**Kick-off: wafer frame cassette for 300 mm dicing and die bonding**

Our dicing and bonding customers need an open-fronted cassette for 13 film frames, each holding a 300 mm wafer on tape. An operator carries it one-handed, sets it on the machine's elevator and opens it. A gripper then draws out each frame and returns it.

**Fixed by frames and machine**
- Frames to SEMI G74: 400 mm outside diameter, 380 mm across flats, 350 mm bore, 1.5 mm thick. Thirteen with wafers weigh 5.6 kg.
- First frame seat 32.7 ± 0.2 mm above the table, pitch 10 ± 0.1 mm. Width for the flats 381 to 382.5 mm.
- Table guides are 390 mm apart and 6 mm high. The underside must be flat within 0.2 mm.
- The machine takes 400 × 400 mm in plan and 220 mm in height. While the operator opens the cassette, 60 mm is free in front and at each side.

**Targets**
- At least 3 mm of each side flat supported, even with the frame pushed aside. Nothing touches wafer or bare tape.
- No frame comes out at 30° nose down, or if the cassette is stood on its opening. One gloved finger releases the frames with at most 10 N. No loose parts.
- Carrying proof load 270 N without permanent set. At least 30 mm of finger room. It hangs within 10° of level, full or empty.
- Cassettes stack two high without sliding.
- Empty mass at most 4 kg.
- Wafers are shielded from above, and sides and back are guarded against knocks. Frames can be counted from behind.
- Cleanroom air at 15 to 60 °C, drops of deionised water, isopropanol wipes. Nothing near the wafers may hold a static charge.

**Business**
We expect 1,500 a year. Factory cost should stay under US$250, so watch machining time and tooling alike. Processes and suppliers are open.

**Design reasoning**

## What the frames and the machine demand

The frames weigh 5.6 kg × 9.81 = 55 N, about 4.2 N each, so the slots need accuracy more than strength. The larger loads are:

- 270 N upward at the handle, or 135 N at each end.
- 27.5 N of frames pushing forward at 30° nose down, without friction.
- 55 N pushing forward if the cassette stands on its opening, or backward if it is tipped onto its back.

## Choosing sides, gate and handle

| Choice | Option | Verdict |
|---|---|---|
| Sides | Milled from solid plate | About 200 cm³ of slots to cut from each plate; works against the cost target |
| | Moulded plastic | Large tools for 1,500 sets; from 20 to 60 °C the top slot moves 0.34 mm from the first (70 × 10⁻⁶ × 120 × 40), against 0.11 mm in aluminium |
| | **Extruded aluminium, finish-milled** | The die forms the slots; milling sets only the accurate faces |
| Gate | Full-width door | Sweeps about 370 mm forward; 60 mm is free |
| | Lift-out rod | A loose part |
| | **Swinging wire at one side** | Blocks all 13 frames and stays attached |
| Handle | Fixed | 30 mm of finger room plus a 12 mm bar reaches about 234 mm, over the 220 mm limit |
| | **Folding into a tray** | Leaves the top edges free for stacking |

## Thirteen accurate ledges from one die

The plates are 13 mm thick and 368.4 mm apart inside. Slots 6.8 mm deep put the roots 382 mm apart. Behind them the outer face is set back 3.5 mm over a height of 124 mm, level with the right plate's nose, which leaves a 2.7 mm wall. A flat outer face would add 0.81 kg to the pair. Each floor is level. The divider above it tapers, so the slot opens from 5 mm at the root to 7 mm; the top slot stays 5 mm high. Over the first 6 mm the slots flare to lead the frame in.

The dividers' edges have a 1 mm radius. With a frame pushed fully to one side, the far flat keeps 6.8 − 2 − 1 = 3.8 mm of level support.

Both hands use one profile. It carries stock on the feet, inner face and slots. Feet and slot floors are then milled in one set-up, because the elevator measures one from the other. A 15 mm high rebate leaves the foot 10 mm wide, so the feet measure 388.4 mm outside and the wider body clears the guides.

## Stopping frames at the back

The rear panel would make a poor stop. With 27.5 N at each end of the frames' rear flats, 126 mm from the screws, a 155 × 2 mm strip bends about 6 mm there even without a window. Two extruded stops do the job instead. Each has a 4 mm fin that points at the frames' centre and meets the round edge at radius 200 mm. Frames rest 1 mm clear of the panel.

## A wire that carries the push along its arms

The retainer is a C of 3.5 mm spring wire, pivoting in a 9.5 mm thick nose on the right plate. Open, it lies along the nose's outer face. Shut, its long leg stands 1.2 mm from the frames' edges. Its arms then point almost at the frames' centre, so the push runs into the pivots and the notch mainly keeps the wire in line.

Stood on its opening, the leg takes 55 / cos 49° = 84 N. As a simply supported beam 163 mm long, loaded over the height of the frames, it sees 2,150 N·mm / 4.21 mm³ = 510 MPa. Three-quarter-hard 301, with a yield near 900 MPa, carries that; annealed stainless would not.

A spring under the upper end lifts the lower arm into a notch. Pressing the wire down frees it after 2.7 mm and ends at 4.4 mm. At about 0.48 N/mm the force runs from 1.9 to 4.1 N. Swinging needs 43 mm beside the cassette and 19 mm in front.

## Lifting through a shallow tray

The bridge is a ribbed tray between the plates, and its length alone sets their spacing. The folded grip lies 1 mm below the top edges. Raised, it leaves 34 mm above the bridge.

At 270 N:

- **Grip:** 135 N × 131.5 mm / 460 mm³ = 39 MPa.
- **Arm:** 135 N × 20.5 mm / 50.3 mm³ = 55 MPa.
- **Bridge beyond the rib's end:** 135 N × 51 mm = 6.9 N·m on the floor and two walls, about 28 MPa with the rear wall taking 65%.
- **Plate behind the slots:** 135 N × 8.2 mm = 1.1 N·m on a wall 387 mm long and 2.7 mm thick, about 2 MPa.

The hinge is 208 mm from the front, close to the full cassette's estimated centre of mass at 206 mm. Empty, the centre of mass lies an estimated 11.4 mm behind the hinge and 76 mm below it: arctan (11.4 / 76) = 8.5°. The bridge walls also have four 2.5 mm cross holes.

## Closing the top, back and bottom

The cover, 1.2 mm aluminium sheet, slides into grooves in the plates. Plain polycarbonate would hold a static charge over the wafers, and between 20 and 60 °C it would outgrow the body by 47 × 10⁻⁶ × 385 × 40 = 0.7 mm across; aluminium grows with the plates. At 0.46 kg the sheet is also lighter than 3 mm of polycarbonate, at 0.51 kg. Four set screws clamp it in 5 mm seats, whose bare floors bond it to the body.

The rear panel has a 52 × 133 mm window that spans all frames. Two cross bars tie the feet together, with 0.2 mm of play at each end so that they don't fight the bridge. For that 12 mm of width is enough; 18 mm would add 0.1 kg.

## Materials and processes

| Piece | Material | Process and what it asks |
|---|---|---|
| Plates | 6063-T6 | Extrude, saw, mill, tap, anodise; round milled corners |
| Bridge | 6063-T6 | Extrude, saw, mill, tap, ream, anodise; ribs wide enough for screws |
| Rear stops | 6063-T6 | Extrude, saw, tap, anodise; constant section |
| Cross bars | 6063-T6 | Saw flat bar, mill ends, drill, anodise |
| Grip | 6061-T6 | Saw flat bar, mill ends, drill, ream, anodise |
| Rear panel | 6061-T6 | Laser-cut, anodise; rounded corners |
| Cover | 6061-T6 | Laser-cut, anodise, then mill the blind seats to bare metal |
| Retainer | Spring steel 301 | Head and bend; inside radius one wire diameter |
| Spring | Stainless 304 | Coil |
| Handle arms | Stainless 304 | Bend rod, mill spigot, drill |

Bought parts are the stainless screws, grooved stacking pins, spring pins for the grip and flanged plastic bushes. Threads, screw-head seats and the cover's seats stay free of anodising so that the screws bond the metal body.

## Assembly order

1. Press the bushes into the bridge. Lay in the grip, push each arm into bush and grip together, and pin them.
2. Fit stacking pin and rear stop to each plate. Drop the spring into the right one and spring the retainer into its holes.
3. Screw both plates to the bridge, then add the cross bars from below.
4. Slide the cover in from the rear, fit the panel and run in the set screws.

## Check against the brief

| Target | Verdict |
|---|---|
| 13 seats, 32.7 mm, pitch 10 mm, flat feet | Nominal sizes met; tolerances to be tested |
| Width for flats 381–382.5 mm | Met nominally: 382 mm; to be gauged |
| Support 3 mm; wafer and bare tape untouched | Met: 3.8 mm at worst; ledges stay over 8 mm outside the frame's bore |
| Guides 390 mm apart, 6 mm high | Met: feet 388.4 mm; the pressed wire passes 8.7 mm above the table |
| 400 × 400 × 220 mm | Met: 391 deep, 394.5 wide over the open wire, 205 high with the handle fallen backward |
| Frames kept in | To be tested |
| Release 10 N; 60 mm free; no loose parts | Space and parts met: 43 mm; force 4.1 N plus friction, to be tested |
| 270 N without set | The stresses worked out are low: 55 MPa in the arms against a yield of about 205 MPa, at most 39 MPa in aluminium against at least 170 MPa; bridge floor at the rib's ends to be worked out and tested |
| Finger room 30 mm | Met: 34 mm |
| Hangs within 10° | Estimated 1° full, 8.5° empty; to be tested, and again once lightened further |
| Stacking | Met: 5 mm pins enter 6 mm recesses |
| Empty mass 4 kg | **Missed: 4.80 kg** |
| Shielding and counting | Met from above and for counting; the cover's corner cut-out lies about 20 mm outside the wafer. How the 2.7 mm side walls take knocks is to be tested. Not met at the back: an estimated 10 N or less at the window's lower corners bends the rear panel 1 mm, onto the frames, so it needs a stiffer shape or a wider gap |
| 15–60 °C, water drops | Growth met: cover and body are both aluminium; the bridge's tray, whose cross holes start 4.75 mm above its floor, and the blind upper pivot hole can hold water and need drains, which the model lacks; then to be tested |
| Isopropanol | Met: the outside is anodised aluminium and stainless steel, and the polyamide bushes bear it too |
| No static charge | To be tested; the plastic bushes may isolate the handle, and anodising the retainer, frames and feet. Conductive bushes and bare contact spots have to be worked out |
| US$250 | Not costed: machining, finishing and tooling have to be priced before release; the shared extrusion and plain stock serve it |

The closed plates cause most of the mass: 1,414 mm² × 387 mm × 2.7 g/cm³ is 1.5 kg for the left one, and the right one is only about 0.1 kg lighter. Windows would lighten them, but add milling and open the sides. Even so, 4.80 − 4 = 0.80 kg must come off before release, through windows in the plates and a lighter bridge and rear panel. Where that metal can go without baring the frames or weakening the floor under the hinge has to be worked out. The hinge must then move to suit, since the same imbalance on 4 kg would turn 8.5° empty into about 8.5° × 4.80 / 4 = 10.2°, over the limit; mass, proof load, knocks and cost have to be checked again. The model doesn't have these changes yet.

The retainer is the other compromise. Stood on the opening, frames may travel an estimated 7 mm, and any misalignment of the arms adds to the notch's load. The nose, like the left plate's front end, is only 1.9 mm thick behind the flared slot mouths. Replacing the cover means removing the rear panel.

design.py (build123d, millimetres) builds the pieces and their assembly, and ends with product, the parts list, where each made piece names the folder of its shop programs. Its other words: bodies: what moves as one, the first standing still; joins: how the copies of a body hold; joints: a tree, each at 0 in the pose drawn; after: joints that move first; holds_by: the pair that keeps a setting, or hand, or load; flexible: thin and springy; stops: copies that meet at the end of a range; springs: their two ends; order: each copy with the way it comes from, and how far; show: about six seconds of the product at work; carries: the load of its use; yearly: how many are made in a year; spec: the ratings, loads, sizes and flows of such a product; turn: leaves its place by turning.

FILE: design.py
"""12-inch, 13-slot wafer frame cassette. Frames go in at x = 0; the right plate is at -y."""
from math import asin, atan2, degrees, hypot, sqrt

from build123d import *


# Film frame 300, SEMI G74
FRAME_D, FRAME_FLATS = 400, 380

# Body
HEIGHT = 192.5
WIDTH, LENGTH = 394.4, 387
PLATE_T = 13
INNER = WIDTH / 2 - PLATE_T
HANDS = LEFT, RIGHT = 1, -1
EDGE_R = 0.5  # extruded corners
CORNER_R = 2.5  # milled inside corners
SHEET_R = 1  # corners of panel and cover
FOOT_T, FOOT_H = 10, 15
FRAME_X = LENGTH - 1 - FRAME_FLATS / 2  # centre of a frame on the stops: 1 clear of the rear panel, and 1.2 of the shut retainer

# Screws: thread, core, clearance hole, counterbore and its depth
M3, M3_CORE, M3_CLEAR, M3_BORE, M3_SINK = 3, 2.5, 3.4, 6.5, 3.5
M5, M5_CORE, M5_CLEAR, M5_BORE, M5_SINK = 5, 4.2, 5.5, 10, 5.5

# Frame slots for SEMI G74 frames: the roots stand 2 wider than the flats
SLOTS, PITCH, FIRST_FLOOR = 13, 10, 32.7
SLOT_DEPTH = FRAME_FLATS / 2 + 1 - INNER
SLOT_ROOT, SLOT_OPEN, DIVIDER_R = 5, 7, 1  # the floor is level; the divider above it tapers
FLOOR_Z = [FIRST_FLOOR + n * PITCH for n in range(SLOTS)]
SLOT_Z = [z + SLOT_ROOT / 2 for z in FLOOR_Z]
MOUTH_L, MOUTH_FLARE, MOUTH_RAMP = 6, 1, 0.8  # lead-in: length, gain at each flank and at the root

# Nose of the right plate; the cover groove is as deep as the nose is thick
NOSE_L, NOSE_T, NOSE_Z = 84, 9.5, 14
WAIST_Z = (31, 155)  # between these heights both plates are only as thick as the nose, to save mass
DECK_Z, GROOVE_H = 171, 8.5

# Cover
COVER_T, COVER_FRONT, COVER_R = 1.2, 3, 8
COVER_W = 2 * (INNER + NOSE_T) - 2
COVER_CUT_X, COVER_CUT_Y = 93, -134  # room for the retainer's swing
SET_X = {LEFT: (19, 373), RIGHT: (111, 373)}
SET_Y, SET_L = 4, 16
SEAT_D, SEAT_DEPTH = 5, 0.6  # the set screws' tips stand in bare seats, which keep the cover in and bond it

# Rear panel
PANEL_W, PANEL_Z = 393, 16
PANEL_T, PANEL_HOLE = 2, 3.6
PANEL_NOTCH, PANEL_LIP = 17, 3  # the lip stands behind the cover
WINDOW_W, WINDOW_H, WINDOW_Z, WINDOW_R = 52, 133, 95, 5
PANEL_SCREW_Y, PANEL_SCREW_Z, PANEL_SCREW_L = 4.5, (26.5, 164.5), 10
PANEL_HEAD_H = 1.65
PANEL_TAP, PANEL_DRILL = 9, 11

# Bridge
BRIDGE_X, BRIDGE_W = 191, 114
BRIDGE_Z, BRIDGE_H, BRIDGE_FLOOR, BRIDGE_WALL = 177.5, 14, 2, 3
RIB_SPAN, RIB_W = 62, 12
PORT_Z = 185.5  # the screws enter pads at the ends of the ribs
PORT_X = (BRIDGE_X - RIB_SPAN / 2, BRIDGE_X + RIB_SPAN / 2)
RIB_END, PAD_START = 133, 168
TAG_SPAN, TAG_D = 98, 2.5
BRIDGE_SCREW_L = 20

# Handle: it turns in the rear rib, and folded its grip lies between the front pads
HINGE_X = 208  # over the centre of mass of the full cassette
ARM_D, ARM_Y, ARM_R, REACH = 8, 152, 12, HINGE_X - PORT_X[0]
BUSH_BORE, BUSH_D, BUSH_L, FLANGE_D, FLANGE_T, BUSH_HOLE_L = 5, 7, 5, 11, 1, 8
SPIGOT_D, SPIGOT_L, END_PLAY, IN_GRIP = BUSH_BORE - 0.05, 7, 0.5, 11
ARM_TIP = RIB_END + FLANGE_T + END_PLAY - SPIGOT_L
ARM_PATH = [(0, ARM_TIP), (0, ARM_Y), (REACH, ARM_Y), (REACH, RIB_END - IN_GRIP)]
GRIP_W, GRIP_H, GRIP_R, GRIP_L = 16, 12, 3, 2 * RIB_END
SOCKET_D, SOCKET_L = ARM_D + 0.05, IN_GRIP + 1.5
GRIP_PIN_D, GRIP_PIN_Y = 2.5, RIB_END - IN_GRIP / 2

# Cross bars
BAR_X, BAR_W, BAR_H, BAR_R = (126, 292), 12, 8, 3
BAR_Z = 0.5  # clear of the table
POCKET_DEPTH, POCKET_W = 8.5, BAR_W + 0.4  # the ends lie in pockets and are screwed from below
BAR_L = 2 * (INNER + POCKET_DEPTH - 0.2)  # the bridge alone sets the width
BAR_SCREW_Y, BAR_SCREW_L, BAR_TAP, BAR_DRILL = 4, 12, 9, 11

# Stacking pins and the recesses that take them
PIN_X, PIN_Y, PIN_D, PIN_L, PIN_PROUD = 210, 5.5, 5, 12, 5
PIN_HOLE_L = PIN_L - PIN_PROUD  # drilled H11; the pin is driven home on its flat floor
RECESS_W, RECESS_H = 6, 8

# Rear stops: a foot on the plate, and a fin that points at the frame's centre
STOP_X, STOP_SCREW_L = 365, 16
STOP_SCREW_Z = (25.5, 160.5)  # the upper hole is raised to clear the top slot's flank
STOP_W, STOP_T, STOP_L, FIN_T = 18, 7, 149, 4
STOP_Z = sum(STOP_SCREW_Z) / 2

# Retainer; its angles run clockwise from +x, seen from above
WIRE_D, WIRE_R, SWING = 3.5, 5.25, 48.5
PIVOT_X, PIVOT_IN = 31, 5.5  # from the front edge and the inner face
PIVOT_Y = -INNER - PIVOT_IN
ARM_GAP = 5.5
HEAD_D, HEAD_H = 5.3, 1.5  # the upper end is headed, as its bearing and the spring's seat
TOP_D, TOP_HOLE, PIVOT_D, BOTTOM_HOLE = 5.5, 12.5, 3.7, 16.5
TOP_STUB, BOTTOM_STUB = 4.5, 15  # wire in each hole
NOTCH_W, NOTCH_DEPTH, RELIEF_D, RELIEF_DEPTH = 3.6, 3.3, M3_BORE, 5.5  # in the nose's underside
RUN_OUT = (12, 34)  # along the outer face, where the open notch would leave a feather edge
OPEN = degrees(asin((NOSE_T - PIVOT_IN + WIRE_D / 2) / (SWING - 1)))  # the lower corner of the wire lies on the nose's outer face
SHUT = 310  # the arms point at the frames' centre, so that the pivots take their push, and not the notch
INSIDE_R = WIRE_R - WIRE_D / 2
# At either end of its travel a bend seats on the rim of a hole
TOP_RISE, BEND_RISE = (INSIDE_R - sqrt(INSIDE_R ** 2 - (WIRE_R - d / 2) ** 2) for d in (TOP_D, RELIEF_D))
PRESS = ARM_GAP - TOP_RISE
WIRE_TOP, WIRE_BOTTOM = DECK_Z + ARM_GAP + WIRE_D / 2, NOSE_Z + NOTCH_DEPTH - BEND_RISE - WIRE_D / 2
WIRE_PATH = [(0, DECK_Z - TOP_STUB), (0, WIRE_TOP), (SWING, WIRE_TOP),
             (SWING, WIRE_BOTTOM), (0, WIRE_BOTTOM), (0, NOSE_Z + BOTTOM_STUB)]
SPRING_D, SPRING_WIRE, SPRING_COILS, SPRING_FREE = 5.1, 0.4, 4.5, 12  # lifts the wire into its notch
SPRING_L = TOP_HOLE - TOP_STUB

ON_BASE = (Align.CENTER, Align.MIN)
UP, DOWN = (Align.CENTER, Align.CENTER, Align.MIN), (Align.CENTER, Align.CENTER, Align.MAX)


def plate_section(stock=0):
    """Both side plates, from the inner face outward. The extrusion has stock on the foot, the inner face and in the slots."""
    low, high, root = FIRST_FLOOR + stock, FLOOR_Z[-1] + SLOT_ROOT - stock, SLOT_DEPTH - stock
    with BuildSketch() as section:
        Polygon((-stock, -stock), (FOOT_T, -stock), (FOOT_T, FOOT_H), (PLATE_T, FOOT_H), (PLATE_T, HEIGHT), (-stock, HEIGHT),
                (-stock, high), (root, high), (root, low), (-stock, low), align=None)
        with Locations((0, DECK_Z)):
            Rectangle(2 * NOSE_T, GROOVE_H, align=ON_BASE, mode=Mode.SUBTRACT)
        with Locations((NOSE_T, WAIST_Z[0])):
            Rectangle(PLATE_T, WAIST_Z[1] - WAIST_Z[0], align=(Align.MIN, Align.MIN), mode=Mode.SUBTRACT)
        with Locations([(0, z) for z in FLOOR_Z[:-1]]):
            Polygon((0, SLOT_OPEN), (SLOT_DEPTH, SLOT_ROOT), (SLOT_DEPTH, PITCH + stock), (0, PITCH + stock), align=None)
        fillet(section.vertices().filter_by(lambda v: v.X < root / 2 and FOOT_H < v.Y < SLOT_Z[-1]), DIVIDER_R)
        fillet(section.vertices().group_by(Axis.Y)[-1].sort_by(Axis.X)[-1], EDGE_R)
    return section.sketch


def mouth_size(x):
    """Depth and width of a slot's lead-in, x from the front edge."""
    gain = 1 - x / MOUTH_L
    return SLOT_DEPTH + MOUTH_RAMP * gain, SLOT_ROOT + 2 * MOUTH_FLARE * gain


def side_plate(hand):
    """What both plates share. The inner face lies at y = 0."""
    with BuildPart() as mouth:
        for x in (0, 2 * MOUTH_L):
            with BuildSketch(Plane.YZ.offset(x)):
                Rectangle(*mouth_size(x), align=(Align.MIN, Align.CENTER))
        loft(ruled=True)
    with BuildPart() as plate:
        extrude(Plane.YZ * plate_section(), LENGTH)
        with Locations([(0, 0, z) for z in SLOT_Z]):
            add(mouth.part, mode=Mode.SUBTRACT)
        # Pockets for the cross bars, and the stacking recess
        with BuildSketch(Plane.XZ):
            with Locations([(x, 0) for x in BAR_X]):
                RectangleRounded(POCKET_W, 2 * (BAR_Z + BAR_H), CORNER_R)
            with Locations((PIN_X, 0)):
                RectangleRounded(RECESS_W, 2 * RECESS_H, CORNER_R)
        extrude(amount=-POCKET_DEPTH, mode=Mode.SUBTRACT)
        with Locations([(x, BAR_SCREW_Y, BAR_Z + BAR_H) for x in BAR_X]):
            Cylinder(M3_CORE / 2, BAR_DRILL, align=UP, mode=Mode.SUBTRACT)
            Cylinder(M3 / 2, BAR_TAP, align=UP, mode=Mode.SUBTRACT)
        # Outer face
        with Locations([Plane((x, PLATE_T, PORT_Z), z_dir=(0, 1, 0)) for x in PORT_X]):
            CounterBoreHole(M5_CLEAR / 2, M5_BORE / 2, M5_SINK)
        with Locations([Plane((STOP_X, PLATE_T, z), z_dir=(0, 1, 0)) for z in STOP_SCREW_Z]):
            CounterBoreHole(M3_CLEAR / 2, M3_BORE / 2, M3_SINK)
        # Top edge
        with Locations((PIN_X, PIN_Y, HEIGHT)):
            Hole(PIN_D / 2, PIN_HOLE_L)
        with Locations([(x, SET_Y, HEIGHT) for x in SET_X[hand]]):
            Hole(M3 / 2, HEIGHT - DECK_Z - GROOVE_H)
        # Rear end
        with Locations([Plane((LENGTH, PANEL_SCREW_Y, z), z_dir=(1, 0, 0)) for z in PANEL_SCREW_Z]):
            Hole(M3_CORE / 2, PANEL_DRILL)
            Hole(M3 / 2, PANEL_TAP)
        if hand == RIGHT:
            mirror(about=Plane.XZ, mode=Mode.REPLACE)
    return plate.part


def make_left_plate():
    return side_plate(LEFT)


def make_right_plate():
    blank = side_plate(RIGHT)
    with BuildPart() as plate:
        add(blank)
        # Nose
        with BuildSketch(Plane.YZ):
            Rectangle(PLATE_T, HEIGHT, align=(Align.MAX, Align.MIN))
            with Locations((0, NOSE_Z)):
                Rectangle(NOSE_T, DECK_Z - NOSE_Z, align=(Align.MAX, Align.MIN), mode=Mode.SUBTRACT)
        extrude(amount=NOSE_L, mode=Mode.SUBTRACT)
        with BuildSketch(Plane.XZ):
            with Locations((NOSE_L - CORNER_R, NOSE_Z - CORNER_R)):
                Rectangle(CORNER_R, CORNER_R, align=Align.MIN)
                Circle(CORNER_R, mode=Mode.SUBTRACT)
        extrude(amount=NOSE_T)
        # Pivot holes; the lower one is relieved for the wire's bend
        with Locations((PIVOT_X, -PIVOT_IN, DECK_Z)):
            Hole(TOP_D / 2, TOP_HOLE)
        underside = Plane((PIVOT_X, -PIVOT_IN, NOSE_Z), x_dir=(1, 0, 0), z_dir=(0, 0, -1))
        with Locations(underside):
            CounterBoreHole(PIVOT_D / 2, RELIEF_D / 2, RELIEF_DEPTH, BOTTOM_HOLE)
        # Notches that hold the retainer open and shut
        with BuildSketch(underside):
            for angle in (OPEN, SHUT):
                with PolarLocations(SWING / 2, 1, angle):
                    SlotCenterToCenter(SWING, NOTCH_W)
            with Locations((sum(RUN_OUT) / 2, NOSE_T - PIVOT_IN)):
                SlotCenterToCenter(RUN_OUT[1] - RUN_OUT[0], NOTCH_W)
        extrude(amount=-NOTCH_DEPTH, mode=Mode.SUBTRACT)
    return plate.part


def bridge_section():
    """A tray with two ribs, about the height of their screws."""
    with BuildSketch() as section:
        with Locations((0, BRIDGE_Z - PORT_Z)):
            Rectangle(BRIDGE_W, BRIDGE_FLOOR, align=ON_BASE)
            with GridLocations(BRIDGE_W - BRIDGE_WALL, 0, 2, 1):
                Rectangle(BRIDGE_WALL, BRIDGE_H, align=ON_BASE)
            with GridLocations(RIB_SPAN, 0, 2, 1):
                Rectangle(RIB_W, BRIDGE_H, align=ON_BASE)
            with Locations((RIB_SPAN / 2, 0)):  # the rear rib is widened forward to take the hinge
                Rectangle(PORT_X[1] - HINGE_X + RIB_W / 2, BRIDGE_H, align=(Align.MAX, Align.MIN))
        fillet(section.vertices(), EDGE_R)
    return section.sketch


def make_bridge():
    with BuildPart() as bridge:
        extrude(Plane.XZ * bridge_section(), INNER, both=True)
        # The ribs are cut away for the grip, for the arms, and between the pads for the hinge's drill
        with BuildSketch(Plane.XY.offset(BRIDGE_Z + BRIDGE_FLOOR - PORT_Z)):
            with Locations((-RIB_SPAN / 2, 0)):
                Rectangle(GRIP_W, 2 * PAD_START)
            with GridLocations(0, RIB_END + PAD_START, 1, 2):
                Rectangle(RIB_SPAN + GRIP_W, PAD_START - RIB_END)
            with GridLocations(0, PAD_START + INNER, 1, 2):
                Rectangle(RIB_SPAN - RIB_W, INNER - PAD_START)
        extrude(amount=BRIDGE_H, mode=Mode.SUBTRACT)
        with Locations([Plane((HINGE_X - BRIDGE_X, hand * RIB_END, 0), z_dir=(0, hand, 0)) for hand in HANDS]):
            Hole(BUSH_D / 2, BUSH_HOLE_L)
        with GridLocations(RIB_SPAN, PAD_START + INNER, 2, 2):
            Cylinder(M5 / 2, INNER - PAD_START, rotation=(90, 0, 0), mode=Mode.SUBTRACT)
        with GridLocations(BRIDGE_W - BRIDGE_WALL, TAG_SPAN, 2, 2):
            Cylinder(TAG_D / 2, BRIDGE_WALL, rotation=(0, 90, 0), mode=Mode.SUBTRACT)
    return bridge.part


def make_cross_bar():
    with BuildPart() as bar:
        with BuildSketch(Plane.XZ):
            RectangleRounded(BAR_W, BAR_H, BAR_R, align=ON_BASE)
        extrude(amount=BAR_L / 2, both=True)
        with Locations([Plane((0, hand * (INNER + BAR_SCREW_Y), 0), z_dir=(0, 0, -1)) for hand in HANDS]):
            CounterBoreHole(M3_CLEAR / 2, M3_BORE / 2, M3_SINK)
    return bar.part


def stop_section():
    """The left stop, about the point where its screws leave the plate."""
    frame = Vector(FRAME_X - STOP_X, -INNER)
    root = Vector(-(STOP_W - FIN_T) / 2, -STOP_T + FIN_T / 2)
    tip = frame + (root - frame).normalized() * (FRAME_D + FIN_T) / 2
    with BuildSketch() as section:
        RectangleRounded(STOP_W, STOP_T, EDGE_R, align=(Align.CENTER, Align.MAX))
        SlotCenterPoint((root + tip) / 2, tip, FIN_T)
    return section.sketch


def make_rear_stop():
    with BuildPart() as stop:
        extrude(stop_section(), STOP_L / 2, both=True)
        with Locations([Plane((0, 0, z - STOP_Z), z_dir=(0, 1, 0)) for z in STOP_SCREW_Z]):
            Hole(M3 / 2, STOP_T)
    return stop.part


def make_rear_panel():
    """Drawn flat: x across the cassette, y up."""
    with BuildPart() as panel:
        with BuildSketch() as blank:
            with Locations((0, PANEL_Z)):
                Rectangle(PANEL_W, DECK_Z - PANEL_Z, align=ON_BASE)
                Rectangle(PANEL_W - 2 * PANEL_NOTCH, DECK_Z + PANEL_LIP - PANEL_Z, align=ON_BASE)
            fillet(blank.vertices(), SHEET_R)
            with Locations((0, WINDOW_Z)):
                RectangleRounded(WINDOW_W, WINDOW_H, WINDOW_R, mode=Mode.SUBTRACT)
            with Locations([(hand * (INNER + PANEL_SCREW_Y), z) for hand in HANDS for z in PANEL_SCREW_Z]):
                Circle(PANEL_HOLE / 2, mode=Mode.SUBTRACT)
        extrude(amount=PANEL_T)
    return panel.part


def make_cover():
    side = COVER_W / 2
    with BuildPart() as cover:
        with BuildSketch() as blank:
            Polygon((COVER_FRONT, side), (COVER_FRONT, COVER_CUT_Y), (COVER_CUT_X, COVER_CUT_Y),
                    (COVER_CUT_X, -side), (LENGTH, -side), (LENGTH, side), align=None)
            fillet(blank.vertices().group_by(Axis.Y)[1], COVER_R)
            rows = blank.vertices().group_by(Axis.Y)
            fillet(rows[0] + rows[-1], SHEET_R)
        extrude(amount=COVER_T)
        with Locations([(x, hand * (INNER + SET_Y), COVER_T) for hand in HANDS for x in SET_X[hand]]):
            Hole(SEAT_D / 2, SEAT_DEPTH)
    return cover.part


def bent_rod(plane, corners, diameter, radius):
    with BuildPart() as rod:
        with BuildLine(plane) as path:
            FilletPolyline(*corners, radius=radius)
        with BuildSketch(Plane(path.wire() @ 0, z_dir=path.wire() % 0)):
            Circle(diameter / 2)
        sweep(path=path.wire())
    return rod.part


def make_retainer():
    wire = bent_rod(Plane.XZ, WIRE_PATH, WIRE_D, WIRE_R)
    with BuildPart() as retainer:
        add(wire)
        with Locations((0, 0, DECK_Z - TOP_STUB)):
            Cylinder(HEAD_D / 2, HEAD_H, align=UP)
    return retainer.part


def make_handle_arm():
    rod = bent_rod(Plane.XY, ARM_PATH, ARM_D, ARM_R)
    with BuildPart() as arm:
        add(rod)
        with BuildSketch(Plane.XZ.offset(-ARM_TIP)):
            Circle(ARM_D)
            Circle(SPIGOT_D / 2, mode=Mode.SUBTRACT)
        extrude(amount=-SPIGOT_L, mode=Mode.SUBTRACT)
        chamfer(arm.faces().sort_by_distance((0, ARM_TIP, 0))[0].edges(), EDGE_R)
        with Locations((REACH, GRIP_PIN_Y)):
            Hole(GRIP_PIN_D / 2)
    return arm.part


def make_grip():
    with BuildPart() as grip:
        with BuildSketch(Plane.XZ):
            RectangleRounded(GRIP_W, GRIP_H, GRIP_R)
        extrude(amount=GRIP_L / 2, both=True)
        with Locations([Plane((0, hand * GRIP_L / 2, 0), z_dir=(0, hand, 0)) for hand in HANDS]):
            Hole(SOCKET_D / 2, SOCKET_L)
        with GridLocations(0, 2 * GRIP_PIN_Y, 1, 2):
            Hole(GRIP_PIN_D / 2)
    return grip.part


def make_bush():
    with BuildPart() as bush:
        Cylinder(BUSH_D / 2, BUSH_L - FLANGE_T, align=DOWN)
        chamfer(bush.edges().sort_by(Axis.Z)[0], 0.3)
        Cylinder(FLANGE_D / 2, FLANGE_T, align=UP)
        Hole(BUSH_BORE / 2)
    return bush.part


def make_spring():
    with BuildPart() as spring:
        Cylinder(SPRING_D / 2, SPRING_L, align=UP)
        Hole(SPRING_D / 2 - SPRING_WIRE)
    return spring.part


def make_cap_screw(d, length, head, key):
    with BuildPart() as screw:
        Cylinder(head / 2, d, align=UP)
        chamfer(screw.edges().sort_by(Axis.Z)[-1], d / 10)
        Cylinder(d / 2, length, align=DOWN)
        with BuildSketch(Plane.XY.offset(d)):
            RegularPolygon(key / 2, 6, major_radius=False)
        extrude(amount=-0.55 * d, mode=Mode.SUBTRACT)
    return screw.part


def make_panel_screw(head=5.7, height=PANEL_HEAD_H, key=2):
    with BuildPart() as screw:
        with BuildSketch(Plane.XZ):
            with BuildLine():
                side = Polyline((0.6 * key, height), (0, height), (0, -PANEL_SCREW_L), (M3 / 2, -PANEL_SCREW_L),
                                (M3 / 2, 0), (head / 2, 0), (head / 2, 0.25))
                RadiusArc(side @ 0, side @ 1, M3)
            make_face()
        revolve(axis=Axis.Z)
        with BuildSketch(Plane.XY.offset(height)):
            RegularPolygon(key / 2, 6, major_radius=False)
        extrude(amount=-key / 2, mode=Mode.SUBTRACT)
    return screw.part


def make_set_screw(key=1.5):
    with BuildPart() as screw:
        Cylinder(M3 / 2, SET_L, align=DOWN)
        chamfer(screw.edges().sort_by(Axis.Z)[0], 0.35)
        with BuildSketch():
            RegularPolygon(key / 2, 6, major_radius=False)
        extrude(amount=-M3, mode=Mode.SUBTRACT)
    return screw.part


def make_stacking_pin(groove=0.7):
    """As driven: the ridges beside its three grooves are squeezed back by the hole."""
    with BuildPart() as pin:
        Cylinder(PIN_D / 2, PIN_L, align=UP)
        chamfer(pin.edges().filter_by(GeomType.CIRCLE), PIN_D / 10)
        with BuildSketch():
            with PolarLocations(PIN_D / 2, 3):
                Rectangle(groove, groove, rotation=45)
        extrude(amount=PIN_L / 2, mode=Mode.SUBTRACT)
    return pin.part


def make_grip_pin(wall=0.5, slot=0.3):
    with BuildPart() as pin:
        Cylinder(GRIP_PIN_D / 2, GRIP_H)
        chamfer(pin.edges().filter_by(GeomType.CIRCLE), wall, wall / 2)
        Hole(GRIP_PIN_D / 2 - wall)
        with Locations((GRIP_PIN_D / 2, 0)):
            Box(GRIP_PIN_D, slot, GRIP_H, mode=Mode.SUBTRACT)
    return pin.part


if __name__ == "__main__":
    bar, stop, arm = make_cross_bar(), make_rear_stop(), make_handle_arm()
    bridge_screw = make_cap_screw(M5, BRIDGE_SCREW_L, head=8.5, key=4)
    stop_screw = make_cap_screw(M3, STOP_SCREW_L, head=5.5, key=2.5)
    bar_screw = make_cap_screw(M3, BAR_SCREW_L, head=5.5, key=2.5)
    panel_screw, set_screw = make_panel_screw(), make_set_screw()
    stacking_pin, grip_pin, bush = make_stacking_pin(), make_grip_pin(), make_bush()
    assembly = Compound(children=[
        Location((0, INNER, 0)) * make_left_plate(),  # Left plate-1
        Location((0, -INNER, 0)) * make_right_plate(),  # Right plate-1
        Location((BRIDGE_X, 0, PORT_Z)) * make_bridge(),  # Bridge-1
        *[Location((x, 0, BAR_Z)) * bar for x in BAR_X],  # Cross bar
        Location((STOP_X, INNER, STOP_Z)) * stop,  # Rear stop-1
        Location((STOP_X, -INNER, STOP_Z), (180, 0, 0)) * stop,  # Rear stop-2
        Location(Plane.YZ.offset(LENGTH)) * make_rear_panel(),  # Rear panel-1
        Location((0, 0, DECK_Z)) * make_cover(),  # Cover-1
        Location((PIVOT_X, PIVOT_Y, 0), (0, 0, -OPEN)) * make_retainer(),  # Retainer-1
        Location((PIVOT_X, PIVOT_Y, DECK_Z - TOP_HOLE)) * make_spring(),  # Spring-1
        *[Location((HINGE_X, h * RIB_END, PORT_Z), (-90 * h, 0, 0)) * bush for h in HANDS],  # Bush
        Location((HINGE_X, 0, PORT_Z), (0, 180, 0)) * arm,  # Handle arm-1
        Location((HINGE_X, 0, PORT_Z), (0, 0, 180)) * arm,  # Handle arm-2
        Location((HINGE_X - REACH, 0, PORT_Z)) * make_grip(),  # Grip-1
        *[Location((HINGE_X - REACH, h * GRIP_PIN_Y, PORT_Z)) * grip_pin for h in HANDS],  # Grip pin
        *[Location((PIN_X, h * (INNER + PIN_Y), HEIGHT + PIN_PROUD - PIN_L)) * stacking_pin for h in HANDS],  # Stacking pin
        *[Location((x, h * (WIDTH / 2 - M5_SINK), PORT_Z), (-90 * h, 0, 0)) * bridge_screw
          for h in HANDS for x in PORT_X],  # Bridge screw
        *[Location((STOP_X, h * (WIDTH / 2 - M3_SINK), z), (-90 * h, 0, 0)) * stop_screw
          for h in HANDS for z in STOP_SCREW_Z],  # Stop screw
        *[Location((x, h * (INNER + BAR_SCREW_Y), BAR_Z + M3_SINK), (180, 0, 0)) * bar_screw
          for h in HANDS for x in BAR_X],  # Bar screw
        *[Location((LENGTH + PANEL_T, h * (INNER + PANEL_SCREW_Y), z), (0, 90, 0)) * panel_screw
          for h in HANDS for z in PANEL_SCREW_Z],  # Panel screw
        *[Location((x, h * (INNER + SET_Y), DECK_Z + COVER_T - SEAT_DEPTH + SET_L)) * set_screw
          for h in HANDS for x in SET_X[h]],  # Set screw
    ])


def copies(name, count):
    return [f"{name}-{n + 1}" for n in range(count)]


# The retainer can swing until it meets the inner face, the handle until its arms meet the bridge's rear wall
FULL_SWING = 360 - OPEN - degrees(asin((PIVOT_IN + WIRE_D / 2) / SWING))
WALL_RUN, WALL_RISE = BRIDGE_X + BRIDGE_W / 2 - BRIDGE_WALL + EDGE_R - HINGE_X, BRIDGE_Z + BRIDGE_H - EDGE_R - PORT_Z
FULL_LIFT = degrees(atan2(WALL_RISE, -WALL_RUN) - asin((ARM_D / 2 + EDGE_R) / hypot(WALL_RUN, WALL_RISE)))
PROFILE = {"material": "aluminium 6063-T6", "finish": "black anodised"}
STAINLESS = {"material": "stainless steel 304", "finish": "stainless steel"}
SPRING_STAINLESS = {**STAINLESS, "material": "stainless spring steel 301"}  # three-quarter hard, for its bends

product = {
    "name": "12-inch 13-slot wafer frame cassette",
    "yearly": 1500,
    "pieces": {
        "Left plate": {"folder": "left_plate", **PROFILE},
        "Right plate": {"folder": "right_plate", **PROFILE},
        "Bridge": {"folder": "bridge", **PROFILE},
        "Cross bar": {"folder": "cross_bar", **PROFILE},
        "Rear stop": {"folder": "rear_stop", **PROFILE},
        "Rear panel": {"folder": "rear_panel", **PROFILE, "material": "aluminium 6061-T6"},
        "Grip": {"folder": "grip", **PROFILE, "material": "aluminium 6061-T6"},
        "Cover": {"folder": "cover", **PROFILE, "material": "aluminium 6061-T6"},
        "Retainer": {"folder": "retainer", **SPRING_STAINLESS, "flexible": True},  # sprung into its holes
        "Spring": {"folder": "spring", **STAINLESS},  # drawn spring-hard
        "Handle arm": {"folder": "handle_arm", **STAINLESS},
        "Bush": {"bought": "flanged plain bush 5 x 7 x 5, flange 11, plastic", "material": "filled pa6 with solid lubricant",
                 "finish": "dark grey plastic", "grams": 0.22},
        "Grip pin": {"bought": "slotted spring pin ISO 8752 2.5 x 12, heavy duty, stainless", **STAINLESS, "grams": 0.28},
        "Stacking pin": {"bought": f"grooved pin ISO 8741 {PIN_D} x {PIN_L}, half length, stainless", **STAINLESS, "grams": 1.8},
        "Bridge screw": {"bought": f"ISO4762 M5x{BRIDGE_SCREW_L}", **STAINLESS},
        "Stop screw": {"bought": f"ISO4762 M3x{STOP_SCREW_L}", **STAINLESS},
        "Bar screw": {"bought": f"ISO4762 M3x{BAR_SCREW_L}", **STAINLESS},
        "Panel screw": {"bought": f"ISO7380 M3x{PANEL_SCREW_L}", **STAINLESS},
        "Set screw": {"bought": f"set screw ISO 4026 M3 x {SET_L} with nylon locking patch, stainless", **STAINLESS, "grams": 0.7,
                      "threads": [{"male": True, "d": M3, "pitch": M3 - M3_CORE, "from": [0, 0, 0], "to": [0, 0, -SET_L]}]},
    },
    "bodies": {
        "frame": ["Left plate-1", "Right plate-1", "Bridge-1"],
        "retainer": ["Retainer-1"],
        "handle": ["Grip-1", *copies("Handle arm", 2), *copies("Grip pin", 2)],
    },
    "joins": [
        ["Stacking pin-1", "Left plate-1", "press"], ["Stacking pin-2", "Right plate-1", "press"],
        ["Bush-1", "Bridge-1", "press"], ["Bush-2", "Bridge-1", "press"],
        ["Grip pin-1", "Grip-1", "press"], ["Grip pin-1", "Handle arm-1", "press"],
        ["Grip pin-2", "Grip-1", "press"], ["Grip pin-2", "Handle arm-2", "press"],
    ],
    "joints": [
        # Pressed down it turns; it rises and locks in the open and the shut notch. Past shut it turns only when empty
        {"name": "retainer", "type": "turn-slide", "on": "frame", "moves": "retainer",
         "at": [PIVOT_X, PIVOT_Y, DECK_Z], "axis": [0, 0, -1], "range": {"slide": [0, PRESS], "turn": [0, FULL_SWING]},
         "after": {"retainer.slide": PRESS}, "holds_by": ["Retainer-1", "Right plate-1"]},
        {"name": "handle", "type": "hinge", "on": "frame", "moves": "handle",
         "at": [HINGE_X, 0, PORT_Z], "axis": [0, 1, 0], "range": [0, FULL_LIFT], "holds_by": "hand"},
    ],
    "stops": [
        {"joint": "retainer.slide", "at": 0, "between": ["Retainer-1", "Right plate-1"]},
        {"joint": "retainer.slide", "at": PRESS, "between": ["Retainer-1", "Right plate-1"]},
        {"joint": "retainer.turn", "at": 0, "between": ["Retainer-1", "Right plate-1"]},
        {"joint": "retainer.turn", "at": FULL_SWING, "between": ["Retainer-1", "Right plate-1"]},
        {"joint": "handle", "at": 0, "between": ["Grip-1", "Bridge-1"]},
        {"joint": "handle", "at": FULL_LIFT, "between": ["Handle arm-1", "Bridge-1"]},
    ],
    "springs": [{"copy": "Spring-1", "from": ["frame", [PIVOT_X, PIVOT_Y, DECK_Z - TOP_HOLE]],
                 "to": ["retainer", [PIVOT_X, PIVOT_Y, DECK_Z - TOP_STUB]]}],
    "order": [
        {"put": ["Bridge-1"]},
        {"put": ["Bush-1"], "from": [0, 1, 0], "travel": 60},
        {"put": ["Bush-2"], "from": [0, -1, 0], "travel": 60},
        {"put": ["Grip-1"], "from": [0, 0, 1], "travel": 30},
        {"put": ["Handle arm-1"], "path": [[0, IN_GRIP + END_PLAY, 0], [0, 0, 30]]},
        {"put": ["Handle arm-2"], "path": [[0, -IN_GRIP - END_PLAY, 0], [0, 0, 30]]},
        {"put": copies("Grip pin", 2), "from": [0, 0, 1], "travel": 30},
        {"group": "left side", "steps": [
            {"put": ["Left plate-1"]},
            {"put": ["Stacking pin-1"], "from": [0, 0, 1], "travel": 20},
            {"put": ["Rear stop-1"], "from": [0, -1, 0], "travel": 30},
            {"put": copies("Stop screw", 4)[:2], "from": [0, 1, 0], "travel": 30}]},
        {"put": ["@left side"], "from": [0, 1, 0], "travel": 60},
        {"put": copies("Bridge screw", 4)[:2], "from": [0, 1, 0], "travel": 40},
        {"group": "right side", "steps": [
            {"put": ["Right plate-1"]},
            {"put": ["Stacking pin-2"], "from": [0, 0, 1], "travel": 20},
            {"put": ["Rear stop-2"], "from": [0, 1, 0], "travel": 30},
            {"put": copies("Stop screw", 4)[2:], "from": [0, -1, 0], "travel": 30},
            {"put": ["Spring-1"], "from": [0, 0, 1], "travel": 40},
            {"put": ["Retainer-1"], "from": [0, -1, 0], "travel": 30}]},  # lower end in first, upper end sprung over
        {"put": ["@right side"], "from": [0, -1, 0], "travel": 60},
        {"put": copies("Bridge screw", 4)[2:], "from": [0, -1, 0], "travel": 40},
        {"put": copies("Cross bar", 2), "from": [0, 0, -1], "travel": 30},
        {"put": copies("Bar screw", 4), "from": [0, 0, -1], "travel": 30},
        {"put": ["Cover-1"], "from": [1, 0, 0], "travel": LENGTH + 10},
        {"put": ["Rear panel-1"], "from": [1, 0, 0], "travel": 30},
        {"put": copies("Panel screw", 4), "from": [1, 0, 0], "travel": 30},
        {"put": copies("Set screw", 4), "from": [0, 0, 1], "travel": 30},
    ],
    "show": [
        {"move": {"retainer.slide": PRESS}, "seconds": 0.3},
        {"move": {"retainer.turn": SHUT - OPEN}, "seconds": 1.4},
        {"move": {"retainer.slide": 0}, "seconds": 0.3},
        {"move": {"handle": 90}, "seconds": 1.2},
        {"move": {"handle": 0}, "seconds": 1},
        {"move": {"retainer.slide": PRESS}, "seconds": 0.3},
        {"move": {"retainer.turn": 0}, "seconds": 1.4},
        {"move": {"retainer.slide": 0}, "seconds": 0.3},
    ],
    "carries": [{"on": ["Left plate-1", "Right plate-1"], "newtons": 55}],  # 13 frames with their wafers
    "spec": {
        "size": [LENGTH + PANEL_T + PANEL_HEAD_H, WIDTH, HEIGHT + PIN_PROUD], "wafer": 300, "range_c": [15, 60],
        "mates": [["Left plate-1", "frame slots 300", [FRAME_X, 0, FIRST_FLOOR], [0, 0, 1]],
                  ["Right plate-1", "frame slots 300", [FRAME_X, 0, FLOOR_Z[-1]], [0, 0, 1]],
                  ["Left plate-1", "elevator table", [BRIDGE_X, INNER + FOOT_T / 2, 0], [0, 0, -1]],
                  ["Right plate-1", "elevator table", [BRIDGE_X, -INNER - FOOT_T / 2, 0], [0, 0, -1]],
                  ["Stacking pin-1", "stacking recess"], ["Stacking pin-2", "stacking recess"]],
        "loads": [{"on": "Grip-1", "newtons": 270, "way": [0, 0, 1]}],  # borne with the handle raised
    },
}
